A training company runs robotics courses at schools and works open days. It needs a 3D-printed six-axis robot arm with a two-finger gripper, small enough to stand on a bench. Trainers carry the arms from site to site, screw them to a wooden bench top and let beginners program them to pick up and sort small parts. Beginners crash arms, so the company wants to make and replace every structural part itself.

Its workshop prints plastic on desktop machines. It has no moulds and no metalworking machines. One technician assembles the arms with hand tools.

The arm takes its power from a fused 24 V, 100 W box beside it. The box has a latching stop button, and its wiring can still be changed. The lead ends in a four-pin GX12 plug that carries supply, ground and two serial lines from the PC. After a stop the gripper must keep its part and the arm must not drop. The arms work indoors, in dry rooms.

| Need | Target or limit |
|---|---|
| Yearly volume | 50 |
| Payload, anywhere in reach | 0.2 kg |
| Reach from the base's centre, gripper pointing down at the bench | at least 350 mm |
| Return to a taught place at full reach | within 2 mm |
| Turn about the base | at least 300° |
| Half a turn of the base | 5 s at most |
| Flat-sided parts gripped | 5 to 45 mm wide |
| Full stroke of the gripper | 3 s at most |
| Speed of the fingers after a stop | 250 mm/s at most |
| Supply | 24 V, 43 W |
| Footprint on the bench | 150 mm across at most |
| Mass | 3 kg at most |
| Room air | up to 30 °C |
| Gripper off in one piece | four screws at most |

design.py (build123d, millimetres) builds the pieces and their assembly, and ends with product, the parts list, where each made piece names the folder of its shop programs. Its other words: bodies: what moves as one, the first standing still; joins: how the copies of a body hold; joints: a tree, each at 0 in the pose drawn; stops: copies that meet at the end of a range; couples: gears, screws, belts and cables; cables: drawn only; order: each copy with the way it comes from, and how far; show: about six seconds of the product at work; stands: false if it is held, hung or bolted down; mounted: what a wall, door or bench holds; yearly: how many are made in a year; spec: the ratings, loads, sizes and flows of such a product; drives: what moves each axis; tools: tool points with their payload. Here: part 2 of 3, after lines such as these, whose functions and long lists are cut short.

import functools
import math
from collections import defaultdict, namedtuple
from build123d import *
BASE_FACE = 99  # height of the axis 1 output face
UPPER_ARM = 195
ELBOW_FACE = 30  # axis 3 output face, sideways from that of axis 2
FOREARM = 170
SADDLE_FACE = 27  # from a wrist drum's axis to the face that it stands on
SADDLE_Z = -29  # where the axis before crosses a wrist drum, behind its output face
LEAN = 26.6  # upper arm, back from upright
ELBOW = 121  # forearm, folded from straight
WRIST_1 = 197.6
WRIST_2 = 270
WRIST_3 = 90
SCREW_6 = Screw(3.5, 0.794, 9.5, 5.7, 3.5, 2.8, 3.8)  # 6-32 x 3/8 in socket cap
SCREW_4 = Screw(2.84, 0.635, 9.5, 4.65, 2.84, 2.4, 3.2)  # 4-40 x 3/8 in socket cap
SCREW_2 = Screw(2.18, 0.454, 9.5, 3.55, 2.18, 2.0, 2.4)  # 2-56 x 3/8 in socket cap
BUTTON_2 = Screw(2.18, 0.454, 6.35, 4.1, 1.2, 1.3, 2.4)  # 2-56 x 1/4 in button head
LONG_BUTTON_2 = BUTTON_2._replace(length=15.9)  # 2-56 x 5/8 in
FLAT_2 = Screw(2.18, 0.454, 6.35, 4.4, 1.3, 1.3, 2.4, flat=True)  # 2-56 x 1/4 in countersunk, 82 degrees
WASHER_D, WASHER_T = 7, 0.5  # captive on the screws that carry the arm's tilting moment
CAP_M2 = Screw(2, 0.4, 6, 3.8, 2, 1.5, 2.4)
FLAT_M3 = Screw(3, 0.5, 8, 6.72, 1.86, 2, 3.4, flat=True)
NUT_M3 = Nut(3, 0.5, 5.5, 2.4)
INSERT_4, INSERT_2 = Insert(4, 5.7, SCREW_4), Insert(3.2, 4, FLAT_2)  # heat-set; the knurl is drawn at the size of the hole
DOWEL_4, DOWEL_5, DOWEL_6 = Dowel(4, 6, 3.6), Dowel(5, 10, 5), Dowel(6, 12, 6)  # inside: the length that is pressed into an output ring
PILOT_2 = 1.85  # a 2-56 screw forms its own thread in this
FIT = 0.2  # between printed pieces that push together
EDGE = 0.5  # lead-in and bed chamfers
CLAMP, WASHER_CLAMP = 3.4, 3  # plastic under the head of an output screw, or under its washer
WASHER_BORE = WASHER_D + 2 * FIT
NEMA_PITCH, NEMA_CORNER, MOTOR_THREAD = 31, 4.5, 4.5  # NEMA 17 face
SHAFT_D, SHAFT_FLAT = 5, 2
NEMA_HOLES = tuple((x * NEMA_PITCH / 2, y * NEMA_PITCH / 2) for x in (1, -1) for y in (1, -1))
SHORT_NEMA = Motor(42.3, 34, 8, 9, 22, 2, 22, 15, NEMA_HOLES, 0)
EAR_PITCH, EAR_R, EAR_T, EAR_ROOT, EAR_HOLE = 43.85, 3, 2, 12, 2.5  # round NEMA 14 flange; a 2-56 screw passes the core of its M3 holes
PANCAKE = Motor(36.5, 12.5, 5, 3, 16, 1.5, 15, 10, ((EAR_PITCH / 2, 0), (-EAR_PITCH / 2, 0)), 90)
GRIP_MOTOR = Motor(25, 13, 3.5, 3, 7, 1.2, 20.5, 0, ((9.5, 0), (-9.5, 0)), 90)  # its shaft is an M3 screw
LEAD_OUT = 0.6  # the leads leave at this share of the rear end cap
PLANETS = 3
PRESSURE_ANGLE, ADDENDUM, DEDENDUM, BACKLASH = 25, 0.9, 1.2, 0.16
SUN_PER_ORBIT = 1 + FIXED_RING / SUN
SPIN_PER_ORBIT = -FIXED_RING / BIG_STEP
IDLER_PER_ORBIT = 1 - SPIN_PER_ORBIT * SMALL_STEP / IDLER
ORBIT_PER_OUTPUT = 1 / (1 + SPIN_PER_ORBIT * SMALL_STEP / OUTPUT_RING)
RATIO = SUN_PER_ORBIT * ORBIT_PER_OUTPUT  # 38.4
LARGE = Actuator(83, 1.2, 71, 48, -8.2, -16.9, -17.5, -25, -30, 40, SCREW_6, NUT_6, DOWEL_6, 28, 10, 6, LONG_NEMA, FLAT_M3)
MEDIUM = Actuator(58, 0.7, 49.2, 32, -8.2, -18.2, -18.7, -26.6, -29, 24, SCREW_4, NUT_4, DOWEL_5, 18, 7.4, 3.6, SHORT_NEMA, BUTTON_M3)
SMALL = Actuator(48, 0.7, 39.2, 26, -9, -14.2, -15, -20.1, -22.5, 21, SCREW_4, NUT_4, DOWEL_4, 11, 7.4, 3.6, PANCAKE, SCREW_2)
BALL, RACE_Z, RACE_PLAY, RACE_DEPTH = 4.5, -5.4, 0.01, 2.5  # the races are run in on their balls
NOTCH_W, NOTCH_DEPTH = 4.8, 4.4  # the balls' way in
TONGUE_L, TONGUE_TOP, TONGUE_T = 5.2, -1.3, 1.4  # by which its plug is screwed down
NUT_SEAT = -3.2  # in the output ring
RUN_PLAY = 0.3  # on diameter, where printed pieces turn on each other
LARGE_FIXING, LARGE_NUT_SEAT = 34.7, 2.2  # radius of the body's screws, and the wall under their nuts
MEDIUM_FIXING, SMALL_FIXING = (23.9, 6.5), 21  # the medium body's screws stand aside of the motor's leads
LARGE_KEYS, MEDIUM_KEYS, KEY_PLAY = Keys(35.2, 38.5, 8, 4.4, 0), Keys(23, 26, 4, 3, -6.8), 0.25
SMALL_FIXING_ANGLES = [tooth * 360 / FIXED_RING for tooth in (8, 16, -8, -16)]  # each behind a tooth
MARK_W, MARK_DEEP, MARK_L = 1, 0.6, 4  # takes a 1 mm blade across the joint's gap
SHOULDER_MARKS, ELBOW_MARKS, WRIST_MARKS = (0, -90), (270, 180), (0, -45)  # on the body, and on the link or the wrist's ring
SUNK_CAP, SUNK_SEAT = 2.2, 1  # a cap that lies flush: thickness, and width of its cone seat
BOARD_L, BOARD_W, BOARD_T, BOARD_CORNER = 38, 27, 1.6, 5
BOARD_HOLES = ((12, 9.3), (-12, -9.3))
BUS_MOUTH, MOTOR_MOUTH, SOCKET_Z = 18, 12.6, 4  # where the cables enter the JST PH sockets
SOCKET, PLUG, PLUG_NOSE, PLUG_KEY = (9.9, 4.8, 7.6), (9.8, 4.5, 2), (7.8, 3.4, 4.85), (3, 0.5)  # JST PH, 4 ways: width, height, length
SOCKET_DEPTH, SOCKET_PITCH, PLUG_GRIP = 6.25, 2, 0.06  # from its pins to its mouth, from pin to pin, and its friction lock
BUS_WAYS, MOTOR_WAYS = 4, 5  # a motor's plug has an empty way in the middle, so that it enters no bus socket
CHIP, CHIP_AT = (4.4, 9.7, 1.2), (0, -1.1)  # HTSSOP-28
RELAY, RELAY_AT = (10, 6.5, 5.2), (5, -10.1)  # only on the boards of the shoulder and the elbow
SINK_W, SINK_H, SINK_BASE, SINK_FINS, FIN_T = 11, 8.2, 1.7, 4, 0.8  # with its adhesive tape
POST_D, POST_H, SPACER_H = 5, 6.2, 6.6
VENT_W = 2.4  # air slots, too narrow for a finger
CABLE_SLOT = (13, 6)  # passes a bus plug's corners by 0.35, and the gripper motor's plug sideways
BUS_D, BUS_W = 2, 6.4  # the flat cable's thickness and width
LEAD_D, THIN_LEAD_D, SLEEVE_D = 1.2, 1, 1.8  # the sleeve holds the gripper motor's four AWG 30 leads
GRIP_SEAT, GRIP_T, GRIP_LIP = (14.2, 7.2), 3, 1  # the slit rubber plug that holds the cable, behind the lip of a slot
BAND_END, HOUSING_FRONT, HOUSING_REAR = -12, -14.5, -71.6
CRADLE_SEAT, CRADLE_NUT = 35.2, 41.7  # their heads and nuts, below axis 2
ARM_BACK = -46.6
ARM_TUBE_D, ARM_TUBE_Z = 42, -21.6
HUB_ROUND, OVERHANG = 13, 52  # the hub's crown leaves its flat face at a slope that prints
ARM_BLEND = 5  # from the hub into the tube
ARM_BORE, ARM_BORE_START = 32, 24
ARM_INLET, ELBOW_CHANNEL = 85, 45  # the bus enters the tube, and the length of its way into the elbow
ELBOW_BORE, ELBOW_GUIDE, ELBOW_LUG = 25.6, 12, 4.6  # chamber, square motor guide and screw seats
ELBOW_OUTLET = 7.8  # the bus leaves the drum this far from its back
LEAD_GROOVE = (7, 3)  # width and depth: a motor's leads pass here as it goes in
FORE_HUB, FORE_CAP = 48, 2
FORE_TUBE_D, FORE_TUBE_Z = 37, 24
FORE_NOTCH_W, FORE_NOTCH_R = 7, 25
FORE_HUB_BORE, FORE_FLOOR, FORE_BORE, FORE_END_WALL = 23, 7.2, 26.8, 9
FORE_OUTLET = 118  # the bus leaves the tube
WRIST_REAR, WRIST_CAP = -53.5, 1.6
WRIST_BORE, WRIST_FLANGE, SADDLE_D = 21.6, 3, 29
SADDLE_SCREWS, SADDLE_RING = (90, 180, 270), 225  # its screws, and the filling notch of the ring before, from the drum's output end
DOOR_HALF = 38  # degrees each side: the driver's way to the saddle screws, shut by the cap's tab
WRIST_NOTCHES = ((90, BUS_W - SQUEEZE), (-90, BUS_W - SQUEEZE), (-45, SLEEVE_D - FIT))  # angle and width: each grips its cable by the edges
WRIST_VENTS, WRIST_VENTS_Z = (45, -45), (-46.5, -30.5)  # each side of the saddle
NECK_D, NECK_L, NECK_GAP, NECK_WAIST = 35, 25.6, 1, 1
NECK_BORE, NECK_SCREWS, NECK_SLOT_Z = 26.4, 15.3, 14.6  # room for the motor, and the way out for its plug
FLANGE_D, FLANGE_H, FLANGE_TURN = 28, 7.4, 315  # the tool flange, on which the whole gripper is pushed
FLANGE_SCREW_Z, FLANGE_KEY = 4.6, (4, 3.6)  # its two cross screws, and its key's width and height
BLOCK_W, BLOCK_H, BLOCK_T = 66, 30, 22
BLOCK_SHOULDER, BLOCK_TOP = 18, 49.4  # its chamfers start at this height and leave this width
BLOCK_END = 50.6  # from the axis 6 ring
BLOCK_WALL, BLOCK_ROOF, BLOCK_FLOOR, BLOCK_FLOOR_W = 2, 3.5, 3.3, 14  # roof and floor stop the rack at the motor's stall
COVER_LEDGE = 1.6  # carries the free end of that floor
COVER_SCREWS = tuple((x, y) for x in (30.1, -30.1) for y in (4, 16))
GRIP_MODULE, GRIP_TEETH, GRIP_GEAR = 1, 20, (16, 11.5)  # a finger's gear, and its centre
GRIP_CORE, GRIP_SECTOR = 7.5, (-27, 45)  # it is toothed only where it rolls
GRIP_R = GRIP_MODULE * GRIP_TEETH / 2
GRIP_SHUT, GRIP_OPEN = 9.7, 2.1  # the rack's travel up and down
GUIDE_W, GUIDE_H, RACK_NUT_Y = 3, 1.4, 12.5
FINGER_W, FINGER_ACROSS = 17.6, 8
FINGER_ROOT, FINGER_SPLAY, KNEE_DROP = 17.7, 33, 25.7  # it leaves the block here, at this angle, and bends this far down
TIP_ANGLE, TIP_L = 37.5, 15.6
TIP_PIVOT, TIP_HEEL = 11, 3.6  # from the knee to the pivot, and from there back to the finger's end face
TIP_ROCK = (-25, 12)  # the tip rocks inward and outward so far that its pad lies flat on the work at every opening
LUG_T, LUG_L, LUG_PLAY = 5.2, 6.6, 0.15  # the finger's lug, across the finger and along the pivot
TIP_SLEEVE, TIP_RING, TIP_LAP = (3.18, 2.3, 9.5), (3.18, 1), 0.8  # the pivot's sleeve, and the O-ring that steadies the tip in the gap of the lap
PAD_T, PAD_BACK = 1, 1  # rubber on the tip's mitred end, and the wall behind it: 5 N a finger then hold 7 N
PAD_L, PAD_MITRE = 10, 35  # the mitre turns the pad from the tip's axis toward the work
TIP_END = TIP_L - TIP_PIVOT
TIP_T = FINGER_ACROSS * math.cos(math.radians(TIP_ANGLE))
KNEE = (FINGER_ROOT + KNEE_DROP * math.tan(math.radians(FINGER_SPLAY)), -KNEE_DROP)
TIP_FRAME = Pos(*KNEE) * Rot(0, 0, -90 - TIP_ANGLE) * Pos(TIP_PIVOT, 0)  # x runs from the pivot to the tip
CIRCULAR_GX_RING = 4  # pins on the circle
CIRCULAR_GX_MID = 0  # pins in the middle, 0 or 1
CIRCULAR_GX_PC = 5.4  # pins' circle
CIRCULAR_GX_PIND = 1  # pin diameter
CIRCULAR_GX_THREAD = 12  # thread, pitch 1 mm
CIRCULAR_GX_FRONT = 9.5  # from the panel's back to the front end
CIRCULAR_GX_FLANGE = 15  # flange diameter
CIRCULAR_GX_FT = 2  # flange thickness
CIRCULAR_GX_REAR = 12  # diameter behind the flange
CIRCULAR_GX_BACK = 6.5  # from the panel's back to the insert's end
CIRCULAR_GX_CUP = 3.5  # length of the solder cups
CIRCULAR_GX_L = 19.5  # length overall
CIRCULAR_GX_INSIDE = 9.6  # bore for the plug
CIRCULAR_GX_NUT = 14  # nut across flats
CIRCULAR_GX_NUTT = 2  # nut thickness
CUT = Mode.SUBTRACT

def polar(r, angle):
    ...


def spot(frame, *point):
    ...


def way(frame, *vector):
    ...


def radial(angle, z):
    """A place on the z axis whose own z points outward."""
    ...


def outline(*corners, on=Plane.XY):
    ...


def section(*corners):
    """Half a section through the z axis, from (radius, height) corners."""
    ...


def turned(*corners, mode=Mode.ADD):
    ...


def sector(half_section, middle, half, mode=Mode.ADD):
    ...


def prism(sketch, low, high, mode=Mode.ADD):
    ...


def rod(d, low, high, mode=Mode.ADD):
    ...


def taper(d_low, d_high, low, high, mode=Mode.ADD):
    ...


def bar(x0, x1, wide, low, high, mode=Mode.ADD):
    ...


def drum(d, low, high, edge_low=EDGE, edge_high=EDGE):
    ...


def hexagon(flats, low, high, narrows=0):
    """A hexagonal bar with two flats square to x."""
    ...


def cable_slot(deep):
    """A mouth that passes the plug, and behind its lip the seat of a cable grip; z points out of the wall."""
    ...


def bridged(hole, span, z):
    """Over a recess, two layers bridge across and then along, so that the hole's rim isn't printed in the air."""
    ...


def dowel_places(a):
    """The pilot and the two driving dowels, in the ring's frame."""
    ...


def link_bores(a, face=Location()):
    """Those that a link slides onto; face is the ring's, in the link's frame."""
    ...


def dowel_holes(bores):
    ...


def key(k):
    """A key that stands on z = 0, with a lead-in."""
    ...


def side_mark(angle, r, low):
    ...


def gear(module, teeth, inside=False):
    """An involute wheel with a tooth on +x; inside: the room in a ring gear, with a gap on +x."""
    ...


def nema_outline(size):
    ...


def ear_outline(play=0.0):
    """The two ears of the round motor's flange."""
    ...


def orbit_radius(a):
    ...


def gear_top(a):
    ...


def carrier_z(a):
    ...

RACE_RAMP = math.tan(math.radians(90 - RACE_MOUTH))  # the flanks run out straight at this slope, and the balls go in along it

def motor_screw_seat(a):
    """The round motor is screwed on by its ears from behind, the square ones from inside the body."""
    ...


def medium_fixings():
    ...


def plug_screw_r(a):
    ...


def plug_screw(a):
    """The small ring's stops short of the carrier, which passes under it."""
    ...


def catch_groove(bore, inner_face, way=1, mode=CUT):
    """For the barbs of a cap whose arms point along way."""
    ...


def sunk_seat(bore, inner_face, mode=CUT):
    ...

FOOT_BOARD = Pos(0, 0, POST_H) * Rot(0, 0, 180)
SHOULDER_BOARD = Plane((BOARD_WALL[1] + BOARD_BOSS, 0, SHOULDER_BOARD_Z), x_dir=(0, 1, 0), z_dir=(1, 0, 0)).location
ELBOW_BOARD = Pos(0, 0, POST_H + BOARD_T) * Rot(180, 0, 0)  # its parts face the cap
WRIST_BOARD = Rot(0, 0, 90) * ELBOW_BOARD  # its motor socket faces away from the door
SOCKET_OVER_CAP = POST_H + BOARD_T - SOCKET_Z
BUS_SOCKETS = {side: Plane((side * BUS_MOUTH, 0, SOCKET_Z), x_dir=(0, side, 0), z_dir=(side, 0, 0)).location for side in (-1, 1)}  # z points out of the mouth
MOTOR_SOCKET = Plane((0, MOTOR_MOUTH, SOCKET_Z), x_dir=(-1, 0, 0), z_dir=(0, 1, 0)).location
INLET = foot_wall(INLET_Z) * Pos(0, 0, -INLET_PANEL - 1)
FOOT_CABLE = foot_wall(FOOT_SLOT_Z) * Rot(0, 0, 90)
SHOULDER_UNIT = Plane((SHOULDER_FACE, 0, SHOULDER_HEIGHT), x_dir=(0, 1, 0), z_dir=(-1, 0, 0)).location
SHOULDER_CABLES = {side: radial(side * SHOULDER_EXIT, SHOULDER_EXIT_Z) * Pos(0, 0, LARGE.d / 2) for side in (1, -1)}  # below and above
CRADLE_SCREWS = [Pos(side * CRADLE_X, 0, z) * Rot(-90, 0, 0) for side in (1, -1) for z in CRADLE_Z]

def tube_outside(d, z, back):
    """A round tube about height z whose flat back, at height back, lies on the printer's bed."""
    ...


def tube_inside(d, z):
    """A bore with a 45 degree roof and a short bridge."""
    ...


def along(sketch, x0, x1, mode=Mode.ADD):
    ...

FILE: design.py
def hub_section():
    """Drawn past the ring's face, so that the blend runs out there."""
    r, slope = LARGE.d / 2, math.radians(OVERHANG)
    crown = ARM_BACK + HUB_ROUND * math.sin(slope)
    edge = (r - HUB_ROUND * (1 - math.cos(slope)), ARM_BACK)
    with BuildSketch(Plane.XZ) as hub:
        with BuildLine():
            Polyline((r, crown), (r, 2 * ARM_BLEND), (0, 2 * ARM_BLEND), (0, ARM_BACK), edge)
            RadiusArc(edge, (r, crown), -HUB_ROUND)
        make_face()
    return hub.sketch


ELBOW_SEAT = ELBOW_FACE + MEDIUM.back
ELBOW_CABLE = radial(0, ARM_BACK + ELBOW_OUTLET) * Pos(0, 0, MEDIUM.d / 2 - EDGE) * Rot(0, 0, 90)
ARM_BORES = link_bores(LARGE, Rot(180, 0, 0))
ARM_CABLE = Pos(ARM_INLET, GRIP_LIP - ARM_TUBE_D / 2, ARM_TUBE_Z) * radial(-90, 0)  # z points out of the tube's back


def make_upper_arm():
    """The hub is drawn full: the printer makes it a shell round a light lattice."""
    wide = CABLE_SLOT[0] / 2
    guide, flats, bus = ELBOW_SEAT - ELBOW_GUIDE, SHORT_NEMA.size / 2 + FIT, ARM_BACK + SUNK_CAP + SOCKET_OVER_CAP
    with BuildPart() as chamber:
        turned((0, ARM_BACK), (ELBOW_BORE, ARM_BACK), (ELBOW_BORE, guide - ELBOW_BORE + flats - 1), (flats - 1, guide), (0, guide))
        prism(nema_outline(2 * flats), ELBOW_SEAT - SHORT_NEMA.length - 1, ELBOW_SEAT)
        sunk_seat(ELBOW_BORE, ARM_BACK + SUNK_CAP, Mode.ADD)
        with Locations(*medium_fixings()):
            rod(SCREW_4.hole, ELBOW_SEAT - ELBOW_LUG, ELBOW_SEAT)
            rod(SCREW_4.head + 0.5, ARM_BACK, ELBOW_SEAT - ELBOW_LUG)
            bar(-SCREW_4.head, 0, SCREW_4.head + 0.5, ARM_BACK, ELBOW_SEAT - ELBOW_LUG)
        with Locations(ELBOW_CABLE):
            add(cable_slot(2 * GRIP_T))
        along(outline((-wide, bus - 2), (wide, bus - 2), (wide, ARM_TUBE_Z - wide), (0, ARM_TUBE_Z), (-wide, ARM_TUBE_Z - wide), on=Plane.YZ), -ELBOW_CHANNEL, 0)
        with Locations(Rot(0, 0, -90)):
            bar(0, flats + LEAD_GROOVE[1], LEAD_GROOVE[0], guide - ELBOW_BORE + flats - 1, ELBOW_SEAT)
    with BuildPart() as elbow:
        turned((0, ARM_BACK), (MEDIUM.d / 2 - 1, ARM_BACK), (MEDIUM.d / 2, ARM_BACK + 1), (MEDIUM.d / 2, ELBOW_SEAT), (0, ELBOW_SEAT))
    with BuildPart() as arm:
        revolve(Rot(0, 0, 180) * hub_section(), Axis.Z)
        along(tube_outside(ARM_TUBE_D, ARM_TUBE_Z, ARM_BACK), 0, UPPER_ARM)
        fillet([edge for edge in arm.edges() if edge.geom_type not in (GeomType.LINE, GeomType.CIRCLE)], ARM_BLEND)
        split(bisect_by=Plane.XY, keep=Keep.BOTTOM)
        with Locations((UPPER_ARM, 0)):
            add(elbow.part)
            add(chamber.part, mode=CUT)
            with Locations(*medium_fixings()):
                bridged(SCREW_4.hole, SCREW_4.head + 0.5, ELBOW_SEAT - ELBOW_LUG)
            with PolarLocations(0, 4):
                add(Pos(0, 0, ELBOW_SEAT) * key(MEDIUM_KEYS))
        along(tube_inside(ARM_BORE, ARM_TUBE_Z), ARM_BORE_START, UPPER_ARM - MEDIUM.d / 2 - 1, CUT)
        with PolarLocations(LARGE.bolts / 2, 4, 45):
            rod(WASHER_BORE, ARM_BACK, -WASHER_CLAMP, CUT)
            rod(SCREW_6.hole, -WASHER_CLAMP, 0, CUT)
            bridged(SCREW_6.hole, WASHER_BORE, -WASHER_CLAMP)
        dowel_holes(ARM_BORES)
        side_mark(SHOULDER_MARKS[1], LARGE.d / 2, -MARK_L)
        with Locations(ARM_CABLE):
            add(cable_slot(3 * GRIP_T), mode=CUT)
    return arm.part


def saddle(play=0.0):
    """The round foot on a wrist drum's +x side, with a 45 degree chin toward the cap."""
    deep, face = SADDLE_FACE - 15, Plane((SADDLE_FACE, 0, SADDLE_Z), z_dir=(1, 0, 0))
    with BuildPart() as foot:
        with BuildSketch(face):
            Circle(SADDLE_D / 2 + play)
        extrude(amount=-deep)
        with BuildSketch(face.offset(-FIT)):
            Circle(SADDLE_D / 2 - FIT + play)
        extrude(amount=deep * math.sqrt(2), dir=(-1, 0, -1))
    return foot.part


ON_RING = Pos(-SADDLE_Z, 0, SADDLE_FACE) * Rot(0, 90, 0)  # a wrist actuator, seen from the face that its saddle stands on
SADDLE_BORES = link_bores(SMALL, ON_RING.inverse() * Rot(0, 0, SADDLE_RING))
FORE_END = Pos(FOREARM - SADDLE_FACE, 0, FORE_TUBE_Z) * Rot(0, 90, 0)  # the tube's end face
HUB_CABLE = radial(180, FORE_TUBE_Z) * Pos(0, 0, MEDIUM.d / 2)
FORE_CABLE = Pos(FORE_OUTLET, FORE_TUBE_D / 2 - GRIP_LIP, FORE_TUBE_Z) * radial(90, 0)  # z points out of the tube's underside


def saddle_holes():
    return [Rot(0, 0, angle) * Pos(SMALL.bolts / 2, 0) for angle in SADDLE_SCREWS]


def make_forearm():
    r = MEDIUM.d / 2
    with BuildPart() as arm:
        turned((0, 0), (r - 1, 0), (r, 1), (r, FORE_HUB), (0, FORE_HUB))
        bar(FORE_NOTCH_R, r + 1, FORE_NOTCH_W, FORE_TUBE_Z, FORE_HUB, CUT)
        along(tube_outside(FORE_TUBE_D, FORE_TUBE_Z, 0), 0, FOREARM)
        turned((0, FORE_FLOOR), (FORE_HUB_BORE, FORE_FLOOR), (FORE_HUB_BORE, FORE_HUB - EDGE), (FORE_HUB_BORE + EDGE, FORE_HUB), (0, FORE_HUB), mode=CUT)
        catch_groove(FORE_HUB_BORE, FORE_HUB, -1)
        along(tube_inside(FORE_BORE, FORE_TUBE_Z), 0, FOREARM - SADDLE_FACE - FORE_END_WALL, CUT)
        dowel_holes(link_bores(MEDIUM))
        side_mark(ELBOW_MARKS[1], r, 0)
        with PolarLocations(MEDIUM.bolts / 2, 4, 45):
            rod(SCREW_4.hole, 0, WASHER_CLAMP, CUT)
            rod(WASHER_BORE, WASHER_CLAMP, FORE_FLOOR, CUT)
        with Locations(HUB_CABLE, FORE_CABLE):
            add(cable_slot(3 * GRIP_T), mode=CUT)
        with Locations((FOREARM, 0)):
            rod(SMALL.d + 2 * FIT, -1, FORE_HUB, CUT)
        with Locations(FORE_END * ON_RING):
            add(saddle(FIT), mode=CUT)
            with Locations(PANCAKE.screws[0]):  # the motor's inner ear passes here as it goes in
                rod(2 * (EAR_R + 2 * FIT), SMALL.back, 0, CUT)
        with Locations(*[FORE_END * hole for hole in saddle_holes()]):
            rod(INSERT_4.d, -INSERT_4.length - 1.5, 0, CUT)
    return arm.part


def make_wrist_housing():
    r, guide, under = SMALL.d / 2, PANCAKE.size / 2 + FIT, SMALL.back - WRIST_FLANGE
    stand = ON_RING.inverse()
    with BuildPart() as housing:
        add(saddle())
        rod(SMALL.d + FIT, SMALL.back, 0, CUT)
        rod(SMALL.d, WRIST_REAR, SMALL.back)
        turned((0, WRIST_REAR - 5), (WRIST_BORE, WRIST_REAR - 5), (WRIST_BORE, under - WRIST_BORE + guide), (guide, under), (guide, SMALL.back - EDGE), (guide + EDGE, SMALL.back), (0, SMALL.back), mode=CUT)
        bar(-r, SADDLE_FACE, SMALL.d, WRIST_REAR - 10, WRIST_REAR, CUT)
        catch_groove(WRIST_BORE, WRIST_REAR)
        sector(section((guide - 1, WRIST_REAR), (r + 1, WRIST_REAR), (r + 1, SMALL.back), (guide - 1, SMALL.back)), 180, DOOR_HALF, CUT)
        with Locations(*[polar(SMALL_FIXING, angle) for angle in SMALL_FIXING_ANGLES]):
            rod(SCREW_2.hole, under, SMALL.back, CUT)
            rod(SCREW_2.head + 0.45, WRIST_REAR, under, CUT)
        with Locations(*[stand * hole for hole in saddle_holes()]):
            rod(SCREW_4.hole, 0, CLAMP, CUT)
            rod(SCREW_4.head + 0.5, CLAMP, SADDLE_FACE, CUT)
        dowel_holes(SADDLE_BORES)
        prism(ear_outline(FIT), SMALL.back - EAR_T - FIT, 0, CUT)
        with Locations(*PANCAKE.screws):
            rod(SCREW_2.head + 0.45, SMALL.back - EAR_T - SCREW_2.high - FIT, SMALL.back, CUT)
        with Locations(Rot(0, 0, PANCAKE.leads)):
            bar(0, guide + LEAD_GROOVE[1] - 1, LEAD_GROOVE[0], WRIST_REAR, SMALL.back, CUT)
        with Locations(*[Rot(0, 0, angle) for angle in WRIST_VENTS]):
            bar(guide, r + 1, VENT_W, *WRIST_VENTS_Z, CUT)
        for angle, wide in WRIST_NOTCHES:
            w, deep = wide / 2, SOCKET_OVER_CAP + BUS_D / 2
            notch = outline((-w - EDGE, 0), (w + EDGE, 0), (w, 1), (w, deep), (-w, deep), (-w, 1), on=Plane.YZ)
            extrude(Pos(0, 0, WRIST_REAR) * Rot(0, 0, angle) * notch, r + 1, dir=(*polar(1, angle), 0), mode=CUT)
            flare = outline((WRIST_BORE - 1, -w - 2), (r - 1.4, -w), (r - 1.4, w), (WRIST_BORE - 1, w + 2))  # the wires spread to the plug's pitch
            prism(Rot(0, 0, angle) * flare, WRIST_REAR, WRIST_REAR + deep, CUT)
    return housing.part


# ================================================================ gripper
NECK_SEAT = BLOCK_END - BLOCK_H
CAVITY_T, CAVITY_TOP = BLOCK_T - 2 * BLOCK_WALL, BLOCK_H - BLOCK_ROOF
RACK_LOW, RACK_HIGH = BLOCK_FLOOR + GRIP_OPEN, CAVITY_TOP - GRIP_SHUT
ROOF = Pos(0, BLOCK_H) * Rot(90, 0, 0)  # the block's top face; z points into the block
LUG_TOP, PAD_SEAT = LUG_L - FINGER_W / 2, LUG_T / 2 + LUG_PLAY + PAD_BACK
PAD_FACE = Rot(0, 0, -PAD_MITRE) * Pos(PAD_SEAT, 0) * Rot(0, 90, 0)  # on the tip; z points toward the work
NECK_CABLE = radial(-GRIP_MOTOR.leads, NECK_SLOT_Z) * Pos(0, 0, NECK_D / 2)
FLANGE_CONE = (FLANGE_D - NECK_BORE) / 2  # the neck seats on it
FLANGE_SCREWS = [radial(angle, FLANGE_SCREW_Z) for angle in (0, 180)]


def make_tool_flange():
    """Stays on the axis 6 ring; the gripper comes off it in one piece when its two cross screws are out."""
    with BuildPart() as flange:
        drum(FLANGE_D, 0, FLANGE_H, 0.3, FLANGE_CONE)
        with Locations(Rot(0, 0, -90)):
            bar(0, NECK_D / 2 - NECK_WAIST, FLANGE_KEY[0], 0, FLANGE_KEY[1])
        dowel_holes(link_bores(SMALL))
        with PolarLocations(SMALL.bolts / 2, 4, 45):
            rod(SCREW_4.hole, 0, CLAMP, CUT)
            rod(SCREW_4.head + 0.5, CLAMP, FLANGE_H, CUT)
        with Locations(*FLANGE_SCREWS):
            rod(INSERT_2.d, FLANGE_D / 2 - INSERT_2.length - 1, FLANGE_D / 2, CUT)
    return flange.part


def make_gripper_neck():
    r, socket, head = NECK_D / 2, (FLANGE_D + FIT) / 2, NECK_D / 2 - FIT
    with BuildPart() as neck:
        turned((socket + EDGE, NECK_GAP), (r - NECK_WAIST, NECK_GAP), (r, NECK_GAP + NECK_WAIST), (r, NECK_L), (NECK_BORE / 2, NECK_L), (NECK_BORE / 2, FLANGE_H),
               (socket, FLANGE_H - FLANGE_CONE - FIT / 2), (socket, NECK_GAP + EDGE))
        bar(-NECK_D, NECK_D, BLOCK_T + FIT, NECK_SEAT, NECK_L, CUT)
        with PolarLocations(NECK_SCREWS, 2):
            rod(PILOT_2, NECK_SEAT - SCREW_2.length + BLOCK_ROOF - 1, NECK_SEAT, CUT)
        with Locations(Rot(0, 0, FLANGE_TURN - 90)):
            bar(0, r, FLANGE_KEY[0] + FIT, 0, FLANGE_KEY[1] + FIT, CUT)
        with Locations(*[Rot(0, 0, FLANGE_TURN) * screw for screw in FLANGE_SCREWS]):
            rod(FLAT_2.hole, 0, r, CUT)
            taper(FLAT_2.d, FLAT_2.head, head - FLAT_2.high, head, CUT)
            rod(FLAT_2.head, head, r, CUT)
        with Locations(NECK_CABLE):
            add(cable_slot(2 * GRIP_T), mode=CUT)
        with Locations(Rot(0, 0, -GRIP_MOTOR.leads)):  # the motor's leads pass here as it goes in
            bar(0, NECK_BORE / 2 + SLEEVE_D, 2 * SLEEVE_D, NECK_SLOT_Z, NECK_L, CUT)
    return neck.part


def block_outline():
    w, top = BLOCK_W / 2, BLOCK_TOP / 2
    return outline((-w, 0), (w, 0), (w, BLOCK_SHOULDER), (top, BLOCK_H), (-top, BLOCK_H), (-w, BLOCK_SHOULDER))


def rack_teeth(pitch_x, toward, numbers):
    """Teeth up the line x = pitch_x, and their like on the -x side; a gap lies level with the gears' centres."""
    slope, half = math.tan(math.radians(PRESSURE_ANGLE)), (math.pi * GRIP_MODULE - BACKLASH) / 4
    tip, root = ADDENDUM * GRIP_MODULE, -DEDENDUM * GRIP_MODULE
    corners = [(root, -half + root * slope), (tip, -half + tip * slope), (tip, half - tip * slope), (root, half - root * slope)]
    with BuildSketch() as teeth:
        for side in (1, -1):
            for k in numbers:
                y = GRIP_GEAR[1] + (k + 0.5) * math.pi * GRIP_MODULE
                Polygon(*[(side * (pitch_x + toward * u), y + v) for u, v in corners][:: side * toward], align=None)
    return teeth.sketch


def cover_ledge(play=0.0, mode=Mode.ADD):
    """Comes to lie in a rebate under the block's floor as the cover is slid up."""
    high = COVER_LEDGE + play / 2
    with Locations((0, high / 2)):
        bar(-BLOCK_FLOOR_W / 2, BLOCK_FLOOR_W / 2, high, CAVITY_T / 2 - COVER_LEDGE - play, CAVITY_T / 2, mode)


def make_gripper_block():
    """Holds the two fixed racks and guides the driven one."""
    wall = GRIP_GEAR[0] + GRIP_R + DEDENDUM * GRIP_MODULE
    room = outline((-wall, 0), (wall, 0), (wall, CAVITY_TOP - 4), (wall - 4, CAVITY_TOP), (4 - wall, CAVITY_TOP), (-wall, CAVITY_TOP - 4))
    with BuildPart() as block:
        prism(block_outline(), -BLOCK_T / 2, CAVITY_T / 2)
        prism(room, -CAVITY_T / 2, CAVITY_T / 2, CUT)
        prism(rack_teeth(GRIP_GEAR[0] + GRIP_R, -1, range(-2, 3)), -CAVITY_T / 2, CAVITY_T / 2)
        with Locations((0, BLOCK_FLOOR / 2)):
            Box(BLOCK_FLOOR_W, BLOCK_FLOOR, CAVITY_T)
        cover_ledge(FIT, CUT)
        with Locations((0, CAVITY_TOP / 2, (GUIDE_H - CAVITY_T) / 2)):
            Box(GUIDE_W, CAVITY_TOP, GUIDE_H)
        with Locations(ROOF):
            rod(GRIP_MOTOR.pilot + FIT, 0, BLOCK_ROOF, CUT)
            with Locations(*GRIP_MOTOR.screws, (NECK_SCREWS, 0), (-NECK_SCREWS, 0)):
                rod(SCREW_2.hole, 0, BLOCK_ROOF, CUT)
        with Locations(*COVER_SCREWS):
            rod(PILOT_2, BLOCK_T / 2 - BUTTON_2.length - 1, CAVITY_T / 2, CUT)
    return block.part


def make_gripper_cover():
    with BuildPart() as cover:
        prism(block_outline(), CAVITY_T / 2, BLOCK_T / 2)
        cover_ledge()
        with Locations(*COVER_SCREWS):
            rod(BUTTON_2.hole, 0, BLOCK_T, CUT)
    return cover.part


def make_gripper_rack():
    pitch_x = GRIP_GEAR[0] - GRIP_R
    flats = NUT_M3.flats + FIT
    with BuildPart() as rack:
        with Locations((0, (RACK_LOW + RACK_HIGH) / 2)):
            Box(2 * (pitch_x - DEDENDUM * GRIP_MODULE), RACK_HIGH - RACK_LOW, FINGER_W)
        prism(rack_teeth(pitch_x, 1, range(-2, 1)), -FINGER_W / 2, FINGER_W / 2)
        with Locations((0, BLOCK_H / 2, -FINGER_W / 2)):
            Box(GUIDE_W + RUN_PLAY, BLOCK_H, 2 * GUIDE_H, mode=CUT)
        with Locations(Rot(-90, 0, 0)):
            rod(NUT_M3.d + 0.6, 0, BLOCK_H, CUT)
            add(hexagon(flats, RACK_NUT_Y, RACK_NUT_Y + NUT_M3.high + 0.1), mode=CUT)
        with Locations((0, RACK_NUT_Y + (NUT_M3.high + 0.1) / 2, FINGER_W / 2)):
            Box(flats, NUT_M3.high + 0.1, FINGER_W, mode=CUT)
    return rack.part


def make_finger():
    """Two toothed sectors roll between the racks; the end is a lug for the tip."""
    x, y = GRIP_GEAR
    half, slope = FINGER_ACROSS / 2, math.tan(math.radians(FINGER_SPLAY))
    heel = [tuple((TIP_FRAME * Pos(-TIP_HEEL, side * TIP_T / 2)).position)[:2] for side in (-1, 1)]
    with BuildSketch() as side_view:
        with Locations(GRIP_GEAR):
            for turn in (0, 180):
                Polygon((0, 0), *[polar(2 * GRIP_R, turn + angle) for angle in GRIP_SECTOR], align=None)
            add(gear(GRIP_MODULE, GRIP_TEETH), mode=Mode.INTERSECT)
            Circle(GRIP_CORE)
        Polygon((x + 5, y), (x - 5, y), (FINGER_ROOT - half - 3 * slope, 3), (KNEE[0] - half, KNEE[1]), *heel, (KNEE[0] + half, KNEE[1]), (FINGER_ROOT + half, 0), align=None)
    with BuildPart() as finger:
        prism(side_view.sketch, -FINGER_W / 2, FINGER_W / 2)
        with Locations(TIP_FRAME):
            bar(-TIP_HEEL - 1, 0, LUG_T, -FINGER_W / 2, LUG_TOP)
            rod(LUG_T, -FINGER_W / 2, LUG_TOP)
            rod(PILOT_2, -FINGER_W / 2, LUG_TOP, CUT)
    return finger.part


def make_fingertip():
    """Rocks about the middle of its pad, so the work turns it until the pad lies flat; the finger's end face stops it each way."""
    low, lap, room, back = -FINGER_W / 2, LUG_TOP + TIP_LAP, LUG_T + 2 * LUG_PLAY, 2 * FIT - TIP_HEEL
    seat = [tuple((PAD_FACE * Pos(0, side * (PAD_L / 2 + EDGE))).position)[:2] for side in (-1, 1)]
    with BuildPart() as tip:
        prism(outline((back, -TIP_T / 2), *seat, (TIP_END, TIP_T / 2), (back, TIP_T / 2)), low, -low)
        fillet(tip.edges().filter_by(Axis.Z).sort_by(PAD_FACE.z_axis)[-2:], EDGE)
        rod(room, low, lap, CUT)
        with Locations((0, TIP_T / 2)):
            bar(back, room / 3, TIP_T, low, lap, CUT)
        with Locations(*[Rot(0, 0, -angle) for angle in TIP_ROCK]):
            bar(-TIP_L, 0, room, low, lap, CUT)
            bar(-TIP_L, -TIP_HEEL, TIP_L, low, -low, CUT)
        rod(TIP_SLEEVE[0] + FIT, low, -low, CUT)
        rod(LONG_BUTTON_2.head + 0.3, LUG_TOP + TIP_SLEEVE[2], -low, CUT)
    return tip.part


def make_finger_pad():
    with BuildPart() as pad:
        with BuildSketch():
            Rectangle(FINGER_W, PAD_L)
        extrude(amount=PAD_T)
    return pad.part


# ================================================================ bought parts
def socket_screw(s):
    with BuildPart() as screw:
        r, tip = s.head / 2, 0.12 * s.d
        lift = WASHER_T if s.washer else 0
        shank = [(0, lift - s.length), (s.d / 2 - tip, lift - s.length), (s.d / 2, lift + tip - s.length)]
        if s.flat:
            turned(*shank, (s.d / 2, -s.high), (r, 0), (0, 0))
            top = 0
        elif s.high < 0.3 * s.head:
            turned(*shank, (s.d / 2, 0), (r, 0), (r, 0.15 * s.high), (0.85 * r, 0.55 * s.high), (0.45 * r, s.high), (0, s.high))
            top = s.high
        else:
            top = lift + s.high
            turned(*shank, (s.d / 2, lift), (r, lift), (r, top - 0.1 * s.high), (0.9 * r, top), (0, top))
        if s.washer:
            rod(s.washer, 0, lift)
        add(hexagon(s.key, top - 0.6 * s.high, top), mode=CUT)
    return screw.part


def hex_nut(n):
    with BuildPart() as nut:
        add(Rot(0, 0, 30) * hexagon(n.flats, 0, n.high))
        rod(n.d, 0, n.high, CUT)
    return nut.part


def heat_set_insert(i):
    with BuildPart() as insert:
        rod(i.d, -i.length, 0)
        rod(i.screw.d, -i.length, 0, CUT)
    return insert.part


def dowel_pin(d):
    with BuildPart() as dowel:
        drum(d.d, 0, d.length, d.d / 10, d.d / 10)
    return dowel.part


def make_tip_sleeve():
    with BuildPart() as sleeve:
        rod(TIP_SLEEVE[0], 0, TIP_SLEEVE[2])
        rod(TIP_SLEEVE[1], 0, TIP_SLEEVE[2], CUT)
    return sleeve.part


def make_tip_ring():
    with BuildPart() as ring:
        Torus(sum(TIP_RING) / 2, TIP_RING[1] / 2)
    return ring.part


def plug_nose(wide, mode=Mode.ADD):
    """The part of a plug that lies in the socket, with the rib that keys it; z = 0 at the socket's mouth."""
    bar(-wide / 2, wide / 2, PLUG_NOSE[1], -PLUG_NOSE[2], 0, mode)
    with Locations((0, (PLUG_NOSE[1] + PLUG_KEY[1]) / 2)):
        bar(-PLUG_KEY[0] / 2, PLUG_KEY[0] / 2, PLUG_KEY[1], -PLUG_NOSE[2], 0, mode)


def make_socket(ways=BUS_WAYS):
    wider = (ways - BUS_WAYS) * SOCKET_PITCH
    with BuildPart() as socket:
        Box(SOCKET[0] + wider, *SOCKET[1:], align=(Align.CENTER, Align.CENTER, Align.MAX))
        plug_nose(PLUG_NOSE[0] + wider - PLUG_GRIP, CUT)
    return socket.part


def make_lead_plug(ways=BUS_WAYS):
    wider = (ways - BUS_WAYS) * SOCKET_PITCH
    with BuildPart() as plug:
        Box(PLUG[0] + wider, *PLUG[1:], align=(Align.CENTER, Align.CENTER, Align.MIN))
        plug_nose(PLUG_NOSE[0] + wider)
    return plug.part


def make_board_link():
    with BuildPart() as link:
        bar(-SOCKET_PITCH / 2, SOCKET_PITCH / 2, 4 * SOCKET_PITCH, 0, SPACER_H)
    return link.part


def make_driver_chip():
    with BuildPart() as chip:
        Box(*CHIP, align=(Align.CENTER, Align.CENTER, Align.MIN))
    return chip.part


def make_relay():
    with BuildPart() as relay:
        Box(*RELAY, align=(Align.CENTER, Align.CENTER, Align.MIN))
    return relay.part


def make_heat_sink():
    with BuildPart() as sink:
        bar(-SINK_W / 2, SINK_W / 2, SINK_W, 0, SINK_BASE)
        with GridLocations(0, (SINK_W - FIN_T) / (SINK_FINS - 1), 1, SINK_FINS):
            bar(-SINK_W / 2, SINK_W / 2, FIN_T, SINK_BASE, SINK_H)
    return sink.part


def make_ball():
    with BuildPart() as ball:
        Sphere(BALL / 2)
    return ball.part


def motor_slice(m, low, high):
    if m.screws is NEMA_HOLES:
        prism(nema_outline(m.size), low, high)
    else:
        rod(m.size, low, high)

def motor_caps(m):
    """Both end caps; z = 0 is the mounting face."""
    shaft, thread = (NUT_M3.d, CAP_M2.d) if m is GRIP_MOTOR else (SHAFT_D, FLAT_M3.d)
    with BuildPart() as caps:
        motor_slice(m, -m.front, 0)
        motor_slice(m, -m.length, m.rear - m.length)
        rod(m.pilot, 0, m.pilot_h)
        if m is PANCAKE:
            prism(ear_outline(), -EAR_T, 0)
        rod(shaft + 0.2, 1 - m.front, m.pilot_h, CUT)
        with Locations(*m.screws):
            rod(EAR_HOLE if m is PANCAKE else thread, -motor_thread(m), 0, CUT)
        with Locations(motor_leads(m)):
            Box(min(2.7, m.rear / 2), 6.3, 4, mode=CUT)
    return caps.part


def motor_leads(m):
    """Where the four leads leave the rear cap; z points outward."""
    return radial(m.leads, m.rear * LEAD_OUT - m.length) * Pos(0, 0, m.size / 2)


def motor_thread(m):
    return min(MOTOR_THREAD, m.front - 0.5)


def motor_stator(m):
    with BuildPart() as stator:
        motor_slice(m, m.rear - m.length, -m.front)
    return stator.part


def motor_shaft(m):
    d = NUT_M3.d if m is GRIP_MOTOR else SHAFT_D
    with BuildPart() as shaft:
        drum(d, 1.2 - m.front, m.shaft, 0.1, 0.3)
        if m.flat:
            with Locations((0, SHAFT_FLAT + d / 2, m.shaft - m.flat / 2)):
                Box(d, d, m.flat, mode=CUT)
    return shaft.part


def make_circular_gx_shell():
    with BuildPart() as shell:
        with BuildSketch(Plane.XY.offset(-CIRCULAR_GX_BACK)):
            Circle(CIRCULAR_GX_REAR / 2)
        extrude(amount=CIRCULAR_GX_BACK)
        with BuildSketch(Plane.XY.offset(-CIRCULAR_GX_FT)):
            Circle(CIRCULAR_GX_FLANGE / 2)
        extrude(amount=CIRCULAR_GX_FT)
        with BuildSketch():
            Circle(CIRCULAR_GX_THREAD / 2)
        extrude(amount=CIRCULAR_GX_FRONT)
        chamfer(shell.faces().sort_by(Axis.Z)[-1].edges(), 0.4)
        Cylinder(CIRCULAR_GX_INSIDE / 2, 3 * CIRCULAR_GX_L, mode=Mode.SUBTRACT)
        with Locations((0, CIRCULAR_GX_INSIDE / 2, 0)):  # the slot for the plug's key
            Box(2.2, 1.2, CIRCULAR_GX_FRONT + 1, align=(Align.CENTER, Align.CENTER, Align.MIN), mode=Mode.SUBTRACT)
    return shell.part


def make_circular_gx_insert():
    with BuildPart() as insert:
        with Locations((0, 0, -CIRCULAR_GX_BACK)):
            Cylinder(CIRCULAR_GX_INSIDE / 2 - 0.03, CIRCULAR_GX_BACK + 1, align=(Align.CENTER, Align.CENTER, Align.MIN))
        with PolarLocations(CIRCULAR_GX_PC / 2, CIRCULAR_GX_RING, start_angle=90 + 180 / CIRCULAR_GX_RING):
            Cylinder(CIRCULAR_GX_PIND / 2 + 0.03, 3 * CIRCULAR_GX_L, mode=Mode.SUBTRACT)
        if CIRCULAR_GX_MID:
            Cylinder(CIRCULAR_GX_PIND / 2 + 0.03, 3 * CIRCULAR_GX_L, mode=Mode.SUBTRACT)
    return insert.part


def make_circular_gx_pins():
    with BuildPart() as pins:
        with BuildSketch(Plane.XY.offset(-CIRCULAR_GX_BACK - CIRCULAR_GX_CUP)) as ends:
            with PolarLocations(CIRCULAR_GX_PC / 2, CIRCULAR_GX_RING, start_angle=90 + 180 / CIRCULAR_GX_RING):
                Circle(CIRCULAR_GX_PIND / 2)
            if CIRCULAR_GX_MID:
                Circle(CIRCULAR_GX_PIND / 2)
        extrude(amount=CIRCULAR_GX_L - 2)
        chamfer(pins.faces().group_by(Axis.Z)[-1].edges(), 0.2 * CIRCULAR_GX_PIND)
        with BuildSketch(Plane.XY.offset(-CIRCULAR_GX_BACK - CIRCULAR_GX_CUP)):  # hollow ends for the solder
            with PolarLocations(CIRCULAR_GX_PC / 2, CIRCULAR_GX_RING, start_angle=90 + 180 / CIRCULAR_GX_RING):
                Circle(0.32 * CIRCULAR_GX_PIND)
            if CIRCULAR_GX_MID:
                Circle(0.32 * CIRCULAR_GX_PIND)
        extrude(amount=CIRCULAR_GX_CUP - 0.5, mode=Mode.SUBTRACT)
    return pins.part


def make_circular_gx_nut():
    with BuildPart() as nut:
        with BuildSketch(Plane.XY.offset(2)):
            RegularPolygon(CIRCULAR_GX_NUT / 2, 6, major_radius=False)
            Circle(CIRCULAR_GX_THREAD / 2 + 0.04, mode=Mode.SUBTRACT)
        extrude(amount=CIRCULAR_GX_NUTT)
    return nut.part


# ================================================================ where every copy stands, and the order of assembly
places, bodies = defaultdict(list), defaultdict(list)
joints, couples, joins, drives = [], [], [], []
FLIP = Rot(180, 0, 0)


def put(piece, body, *frames):
    """Stands copies of a piece on a body, and gives their names."""
    first = len(places[piece]) + 1
    places[piece] += frames
    names = [f"{piece}-{first + k}" for k in range(len(frames))]
    bodies[body] += names
    return names


def step(copies, frame, travel):
    """The copies come in along the frame's z."""
    return {"put": copies, "from": way(frame), "travel": travel}


def fit(piece, body, *frames, travel=20):
    return step(put(piece, body, *frames), frames[0], travel)


def unit(name, steps, frame, travel):
    """Built aside, then put in along the frame's z."""
    return [{"group": name, "steps": steps}, step(["@" + name], frame, travel)]


def ring_of(frame, r, count, start=0):
    return [frame * Rot(0, 0, start + 360 * k / count) * Pos(r, 0) for k in range(count)]


def hinge(name, on, moves, frame, **more):
    joints.append({"name": name, "type": "hinge", "on": on, "moves": moves, "at": spot(frame), "axis": way(frame), **more})


def couple(follows, drive, ratio, *between):
    couples.append({"follows": follows, "drive": drive, "ratio": ratio, "between": list(between)})


DOWELS = {DOWEL_4: "Dowel", DOWEL_5: "Medium dowel", DOWEL_6: "Large dowel"}
KINDS = {  # piece names, motor screw, nut, the motor's holding torque (N m) at its highest current, and the joint's speed (deg/s)
    LARGE: ("Large", "Long motor", "Motor screw M3x8", "Nut No 6", 0.315, 45),
    MEDIUM: ("Medium", "Short motor", "Motor screw M3x14", "Nut No 4", 0.12, 45),
    SMALL: ("Small", "Pancake motor", "Screw No 2", "Nut No 4", 0.05, 60),
}
RATED, PEAK = 0.44, 0.68  # what friction and speed leave of holding torque times ratio


def actuator(name, a, frame, turn, on, moves, limits, bolts=range(4)):
    """One joint, its ring turned so far on its body; gives the steps that build it and put it into its housing."""
    size, motor, motor_screw, nut, torque, speed = KINDS[a]
    title, ring = name.capitalize(), frame * Rot(0, 0, turn)
    orbit = turn * ORBIT_PER_OUTPUT
    back, rotor = frame * Pos(0, 0, a.back), Rot(0, 0, orbit * SUN_PER_ORBIT)
    pins = ring_of(frame, orbit_radius(a), PLANETS, orbit)

    body = put(f"{title} body", on, frame)
    steps = [{"put": body}]
    if a is LARGE:
        for seat in ring_of(back * Pos(0, 0, LARGE_NUT_SEAT), LARGE_FIXING, 4, 45):
            steps.append(step(put("Nut No 4", on, seat), seat * Rot(0, 90, 0), 15))
    if a is MEDIUM:
        steps.append(fit("Insert", on, *[back * place * FLIP for place in medium_fixings()]))
        joins.extend([insert, body[0], "press"] for insert in steps[-1]["put"])  # melted in
    stator, shaft = put(f"{motor} stator", on, back), put(f"{motor} shaft", f"{name} rotor", back * rotor)
    steps.append(step(put(f"{motor} caps", on, back) + stator + shaft, frame * FLIP, 30))
    steps.append(fit(motor_screw, on, *[frame * Pos(x, y) * motor_screw_seat(a) for x, y in a.motor.screws], travel=35))
    steps.append(fit(f"{size} sun", f"{name} rotor", frame * rotor, travel=30))
    driven = steps[-1]["put"][0]
    joins.append([driven, shaft[0], "glue"])
    planets = [put(f"{size} planet", f"{name} planet {k + 1}", pin * Rot(0, 0, orbit * SPIN_PER_ORBIT))[0] for k, pin in enumerate(pins)]
    steps.append(step(planets, frame, 30))
    steps.append(fit(f"{size} idler", f"{name} idler", frame * Rot(0, 0, orbit * IDLER_PER_ORBIT), travel=25))
    idling = steps[-1]["put"][0]
    steps.append(fit(f"{size} carrier", f"{name} carrier", frame * Rot(0, 0, orbit), travel=30))
    output = put(f"{title} ring", moves, ring)
    seats = ring_of(ring * Pos(0, 0, NUT_SEAT), a.bolts / 2, 4, 45)
    pressed = [fit(nut, moves, *[seats[k] * FLIP * Rot(0, 0, 30) for k in bolts])]
    pressed.append(step([put(DOWELS[dowel], moves, ring * place * Pos(0, 0, -dowel.inside))[0] for dowel, place in dowel_places(a)], ring, 20))
    joins.extend([copy, output[0], "press"] for lot in pressed for copy in lot["put"])
    steps += unit(f"{name} ring", [{"put": output}, *pressed], frame, 25)
    ramp = NOTCH_DEPTH - NOTCH_W / 2
    way_out = [way(ring, -ramp, 0, ramp * RACE_RAMP), way(ring, 0, 0, 12)]
    for k, ball in reversed(list(enumerate(put("Ball", on, *ring_of(ring * Pos(0, 0, RACE_Z), a.race / 2, a.balls))))):
        steps.append({"put": [ball], "path": way_out, **({"turn": {"at": spot(frame), "axis": way(frame), "angle": -360 * k / a.balls}} if k else {})})
    steps.append(fit(f"{size} plug", moves, ring, travel=12))
    steps.append(fit(plug_screw(a)[0], moves, ring * Pos(plug_screw_r(a), 0, TONGUE_TOP)))

    hinge(name, on, moves, frame * Pos(0, 0, RACE_Z), range=limits)
    hinge(f"{name} rotor", on, f"{name} rotor", back)
    hinge(f"{name} carrier", on, f"{name} carrier", frame * Pos(0, 0, carrier_z(a)))
    hinge(f"{name} idler", on, f"{name} idler", frame * Pos(0, 0, (a.skirt + gear_top(a)) / 2))
    couple(f"{name} carrier", name, ORBIT_PER_OUTPUT, planets[0], output[0])
    couple(f"{name} rotor", f"{name} carrier", SUN_PER_ORBIT, driven, planets[0])
    couple(f"{name} idler", f"{name} carrier", IDLER_PER_ORBIT, idling, planets[0])
    for k, pin in enumerate(pins):
        hinge(f"{name} planet {k + 1}", f"{name} carrier", f"{name} planet {k + 1}", pin * Pos(0, 0, a.skirt))
        couple(f"{name} planet {k + 1}", f"{name} carrier", SPIN_PER_ORBIT, planets[k], body[0])
    drives.append({"joint": name, "by": stator + shaft, "rated": round(torque * RATIO * RATED, 1), "peak": round(torque * RATIO * PEAK, 1), "speed": speed, "brake": False})
    return unit(f"{name} actuator", steps, frame, a.motor.length - a.back + 15)


def driver(name, body, board, sockets, sink=False, relay=False):
    """A board with its chip and sockets, built aside; gives that group, the board's copy, and the steps that plug its leads in."""
    copy, chip = put("Driver board", body, board), board * Pos(*CHIP_AT, BOARD_T)
    parts = put("Driver chip", body, chip) + [put("Motor socket" if socket is MOTOR_SOCKET else "Socket", body, board * socket)[0] for socket in sockets]
    if relay:
        parts += put("Relay", body, board * Pos(*RELAY_AT, BOARD_T))
    joins.extend([part, copy[0], "solder"] for part in parts)
    steps = [{"put": copy}, step(parts, board, 10)]
    if sink:
        steps.append(fit("Heat sink", body, chip * Pos(0, 0, CHIP[2])))
        joins.append([steps[-1]["put"][0], parts[0], "glue"])
    plugs = [fit("Motor plug" if socket is MOTOR_SOCKET else "Lead plug", body, board * socket, travel=PLUG_NOSE[2] + 0.5) for socket in sockets]
    joins.extend([plug["put"][0], socket, "press"] for plug, socket in zip(plugs, parts[1:]))
    return {"group": name, "steps": steps}, copy[0], plugs


def closed(piece, body, frame, housing, board, seat=Pos(0, 0, BOARD_T), upper=None, sink=False, relay=False):
    """A cap with its driver board, or two, plugged in beside the housing and snapped into it."""
    cap, screws, name = put(piece, body, frame), "Button screw No 2", f"{piece.lower()} board"
    joins.append([cap[0], housing[0], "snap"])
    group, lower, plugs = driver(name, body, frame * board, [BUS_SOCKETS[-1], MOTOR_SOCKET] + ([] if upper else [BUS_SOCKETS[1]]), sink, relay)
    steps = [{"put": cap}, group, {"put": ["@" + name], "path": [way(frame * board * seat, 0, 0, EDGE), way(frame, 0, 0, 40)]}]
    if upper:  # a pin strip in the holes of the second bus socket feeds the upper board
        link = put("Board link", body, frame * board * Pos(BUS_MOUTH - SOCKET_DEPTH, 0) * FLIP)
        steps.append(step(link + put("Board spacer", body, *[frame * board * Pos(*hole) * FLIP for hole in BOARD_HOLES]), frame, 15))
        group, top, more = driver(f"upper {name}", body, frame * upper, [MOTOR_SOCKET])
        steps += [group, step([f"@upper {name}"], frame, 15)]
        joins.extend([link[0], copy, "solder"] for copy in (lower, top))
        board, screws, plugs = upper, "Long button screw No 2", plugs + more
    steps.append(fit(screws, body, *[frame * board * Pos(*hole) * seat for hole in BOARD_HOLES]))
    return unit(piece.lower(), steps + plugs, frame * FLIP, 45)


def from_inside(piece, body, frames, lift, out):
    """Screws that are brought in along a drum and then set across it."""
    return [{"put": put(piece, body, frame), "path": [way(frame, 0, 0, lift), out]} for frame in frames]


def pads_flat(grip):
    """The angle at which each tip lies on flat work, with the rack drawn up so far."""
    return {f"tip {k}": round(TIP_ANGLE + PAD_MITRE - 90 + math.degrees(grip / 2 / GRIP_R), 1) for k in (1, 2)}


# each actuator, and each link on the ring before it
BASE_UNIT = Pos(0, 0, BASE_FACE)
UPPER = SHOULDER_UNIT * Rot(0, 0, LEAN - 90) * FLIP
ELBOW_UNIT = UPPER * Pos(UPPER_ARM, 0, ELBOW_FACE) * Rot(0, 0, -90)
FORE = ELBOW_UNIT * Rot(0, 0, ELBOW + 90)
WRIST_1_UNIT = FORE * FORE_END * ON_RING
WRIST_2_UNIT = WRIST_1_UNIT * Rot(0, 0, WRIST_1) * ON_RING
WRIST_3_UNIT = WRIST_2_UNIT * Rot(0, 0, WRIST_2) * ON_RING
NECK = WRIST_3_UNIT * Rot(0, 0, WRIST_3)
BLOCK = NECK * Plane((0, 0, BLOCK_END), x_dir=(-1, 0, 0), z_dir=(0, -1, 0)).location
FOOT_COVER = Pos(0, 0, SUNK_CAP)
SHOULDER_REAR = SHOULDER_UNIT * Pos(0, 0, HOUSING_REAR)
ELBOW_REAR = UPPER * Pos(UPPER_ARM, 0, ARM_BACK + SUNK_CAP)
TOP_BOARD = Pos(0, 0, BOARD_T + SPACER_H) * WRIST_BOARD

# foot and axis 1
foot = put("Foot", "foot", Location())
order = [{"put": foot}]
order.append(step([put(f"Inlet {part}", "foot", INLET)[0] for part in ("shell", "insert", "pins")], INLET * FLIP, 42))
joins += [["Inlet insert-1", "Inlet shell-1", "crimp"], ["Inlet pins-1", "Inlet insert-1", "crimp"]]  # the socket is sold in one piece
order.append(fit("Inlet nut", "foot", INLET))
order += actuator("base", LARGE, BASE_UNIT, 180, "foot", "shoulder housing", [-170, 170])
order.append(fit("Washer screw No 4", "foot", *ring_of(BASE_UNIT * Pos(0, 0, LARGE.back - WASHER_CLAMP) * FLIP, LARGE_FIXING, 4, 45), travel=75))
order += closed("Foot cover", "foot", FOOT_COVER, foot, FOOT_BOARD, sink=True)

# turntable, shoulder and axis 2
cradle = [SHOULDER_UNIT * place for place in CRADLE_SCREWS]
steps = [{"put": put("Turntable", "shoulder housing", BASE_UNIT)}]
steps += [{"put": put("Nut No 6", "shoulder housing", place * Pos(0, 0, CRADLE_NUT)), "path": [[0, -spot(place)[1], 0], [0, 0, 20]]} for place in cradle]
order += unit("turntable", steps, BASE_UNIT, 20)
order.append(fit("Washer screw No 6", "shoulder housing", *ring_of(BASE_UNIT * Pos(0, 0, WASHER_CLAMP), LARGE.bolts / 2, 4, 45), travel=35))
housing = put("Shoulder housing", "shoulder housing", SHOULDER_UNIT)
order.append(step(housing, BASE_UNIT, 30))
order += from_inside("Screw No 6", "shoulder housing", [place * Pos(0, 0, CRADLE_SEAT) * FLIP for place in cradle], 20, way(SHOULDER_UNIT, 0, 0, -50))
order += actuator("shoulder", LARGE, SHOULDER_UNIT, LEAN + 90, "shoulder housing", "upper arm", [-100 - LEAN, 100 - LEAN])
order.append(fit("Washer screw No 4", "shoulder housing", *ring_of(SHOULDER_UNIT * Pos(0, 0, LARGE.back - WASHER_CLAMP) * FLIP, LARGE_FIXING, 4, 45), travel=50))
order += closed("Shoulder cap", "shoulder housing", SHOULDER_REAR, housing, SHOULDER_BOARD, sink=True, relay=True)

# upper arm and axis 3
arm = put("Upper arm", "upper arm", UPPER)
order.append(step(arm, UPPER * FLIP, 20))
order.append(fit("Washer screw No 6", "upper arm", *ring_of(UPPER * FLIP * Pos(0, 0, WASHER_CLAMP), LARGE.bolts / 2, 4, 45), travel=55))
order += actuator("elbow", MEDIUM, ELBOW_UNIT, ELBOW - 90, "upper arm", "forearm", [-150 - ELBOW, 150 - ELBOW])
order.append(fit("Screw No 4", "upper arm", *[ELBOW_UNIT * place * Pos(0, 0, MEDIUM.back - ELBOW_LUG) * FLIP for place in medium_fixings()], travel=55))
order += closed("Elbow cap", "upper arm", ELBOW_REAR, arm, ELBOW_BOARD, FLIP, relay=True)

# forearm
arm = put("Forearm", "forearm", FORE)
inserts = fit("Insert", "forearm", *[FORE * FORE_END * hole for hole in saddle_holes()])
joins.extend([insert, arm[0], "press"] for insert in inserts["put"])  # melted in
order += unit("forearm", [{"put": arm}, inserts], FORE, 20)
order.append(fit("Washer screw No 4", "forearm", *ring_of(FORE * Pos(0, 0, WASHER_CLAMP), MEDIUM.bolts / 2, 4, 45), travel=60))
order.append(step(put("Forearm cap", "forearm", FORE * Pos(0, 0, FORE_HUB) * FLIP), FORE, 25))
joins.append(["Forearm cap-1", arm[0], "snap"])

# axes 4 to 6: three like housings, each standing on the face before it
for name, frame, turn, on, moves, bolts in (
    ("wrist 1", WRIST_1_UNIT, WRIST_1 + SADDLE_RING, "forearm", "wrist 2 housing", (3, 0, 2)),
    ("wrist 2", WRIST_2_UNIT, WRIST_2 + SADDLE_RING, "wrist 2 housing", "wrist 3 housing", (3, 0, 2)),
    ("wrist 3", WRIST_3_UNIT, WRIST_3 + FLANGE_TURN, "wrist 3 housing", "gripper", range(4)),
):
    stand, rear = frame * ON_RING.inverse(), frame * Pos(0, 0, WRIST_REAR)
    housing = put(f"{name.capitalize()} housing", on, frame)
    order.append(step(housing, stand, 25))
    order.append(fit("Screw No 4", on, *[stand * hole * Pos(0, 0, CLAMP) for hole in saddle_holes()], travel=60))
    order += actuator(name, SMALL, frame, turn, on, moves, [-170, 170], bolts)
    order.append(fit("Screw No 2", on, *[frame * Pos(*polar(SMALL_FIXING, angle), SMALL.back - WRIST_FLANGE) * FLIP for angle in SMALL_FIXING_ANGLES], travel=40))
    order += closed(f"{name.capitalize()} cap", on, rear, housing, WRIST_BOARD, FLIP, TOP_BOARD if moves == "gripper" else None)

# gripper: the motor's screw draws the rack up, and each finger rolls up the block's rack by half as much
flange = NECK * Rot(0, 0, FLANGE_TURN)
steps = [{"put": put("Tool flange", "gripper", flange)}]
steps += [fit("Small insert", "gripper", flange * screw * Pos(0, 0, FLANGE_D / 2 - FIT)) for screw in FLANGE_SCREWS]
joins.extend([insert["put"][0], "Tool flange-1", "press"] for insert in steps[1:])  # melted in
order += unit("tool flange", steps, NECK, 20)
order.append(fit("Screw No 4", "gripper", *ring_of(flange * Pos(0, 0, CLAMP), SMALL.bolts / 2, 4, 45), travel=35))
roof, upward = BLOCK * ROOF, BLOCK * Rot(-90, 0, 0)
steps = [{"put": put("Gripper block", "gripper", BLOCK)}]
steps += unit("rack", [{"put": put("Gripper rack", "rack", BLOCK)}, step(put("Nut M3", "rack", upward * Pos(0, 0, RACK_NUT_Y + 0.05) * Rot(0, 0, 30)), BLOCK, 15)], BLOCK, 25)
steps.append(step(put("Gripper motor caps", "gripper", roof) + put("Gripper motor stator", "gripper", roof) + put("Gripper motor shaft", "gripper rotor", roof), upward, 25))
steps.append(fit("Motor screw M2x6", "gripper", *[roof * Pos(x, y, BLOCK_ROOF) for x, y in GRIP_MOTOR.screws], travel=40))
steps.append(step(put("Gripper neck", "gripper", NECK), upward, 25))
steps.append(fit("Screw No 2", "gripper", *ring_of(roof * Pos(0, 0, BLOCK_ROOF), NECK_SCREWS, 2), travel=40))
joints.append({"name": "grip", "type": "slide", "on": "gripper", "moves": "rack", "at": spot(BLOCK, 0, GRIP_GEAR[1], 0), "axis": way(upward), "range": [-GRIP_OPEN, GRIP_SHUT],
               "after": pads_flat(GRIP_SHUT)})
hinge("gripper rotor", "gripper", "gripper rotor", roof)
couple("gripper rotor", "grip", 360 / NUT_M3.pitch, "Gripper motor shaft-1", "Nut M3-1")
drives.append({"joint": "grip", "by": ["Gripper motor stator-1", "Gripper motor shaft-1"], "rated": 24, "peak": 40, "speed": 5})
for k, side in enumerate((BLOCK, BLOCK * Rot(0, 180, 0)), 1):
    finger, tip, pivot = f"finger {k}", f"tip {k}", side * TIP_FRAME
    lug = pivot * Pos(0, 0, LUG_TOP)
    parts = [{"put": put("Finger", finger, side)}, fit("Tip sleeve", finger, lug), fit("Tip ring", finger, lug * Pos(0, 0, TIP_LAP / 2)), fit("Fingertip", tip, pivot)]
    parts.append(fit("Long button screw No 2", finger, lug * Pos(0, 0, TIP_SLEEVE[2])))
    parts.append(fit("Finger pad", tip, pivot * PAD_FACE, travel=5))
    joins.append([f"Finger pad-{k}", f"Fingertip-{k}", "glue"])
    steps += unit(finger, parts, BLOCK, 25)
    joints.append({"name": finger, "type": "turn-slide", "on": "gripper", "moves": finger, "at": spot(side, *GRIP_GEAR, 0), "axis": way(upward), "about": way(side)})
    couple(f"{finger}.slide", "grip", 0.5, f"Finger-{k}", "Gripper rack-1")
    couple(f"{finger}.turn", "grip", -math.degrees(0.5 / GRIP_R), f"Finger-{k}", "Gripper rack-1")
    hinge(tip, finger, tip, pivot, range=list(TIP_ROCK), holds_by=[f"Tip ring-{k}", f"Fingertip-{k}"])
steps.append(step(put("Gripper cover", "gripper", BLOCK), NECK, 35))
steps.append(fit("Button screw No 2", "gripper", *[BLOCK * Pos(x, y, BLOCK_T / 2) for x, y in COVER_SCREWS]))
order += unit("gripper", steps, NECK, 25)
order += [fit("Flat screw No 2", "gripper", flange * screw * Pos(0, 0, NECK_D / 2 - FIT)) for screw in FLANGE_SCREWS]

# each cable is held where it leaves a link; with its grip pulled out it slides, so that a cap can be taken off
for body, wall, slot in (
    ("foot", "Foot-1", FOOT_CABLE),
    *[("shoulder housing", "Shoulder housing-1", SHOULDER_REAR * slot) for slot in SHOULDER_CABLES.values()],
    ("upper arm", "Upper arm-1", UPPER * ARM_CABLE),
    ("upper arm", "Upper arm-1", UPPER * Pos(UPPER_ARM, 0) * ELBOW_CABLE),
    ("forearm", "Forearm-1", FORE * HUB_CABLE),
    ("forearm", "Forearm-1", FORE * FORE_CABLE),
    ("gripper", "Gripper neck-1", NECK * NECK_CABLE * Rot(0, 0, 180)),
):
    order.append(fit("Cable grip", body, slot * Pos(0, 0, -GRIP_LIP - GRIP_T), travel=12))
    joins.append([order[-1]["put"][0], wall, "press"])
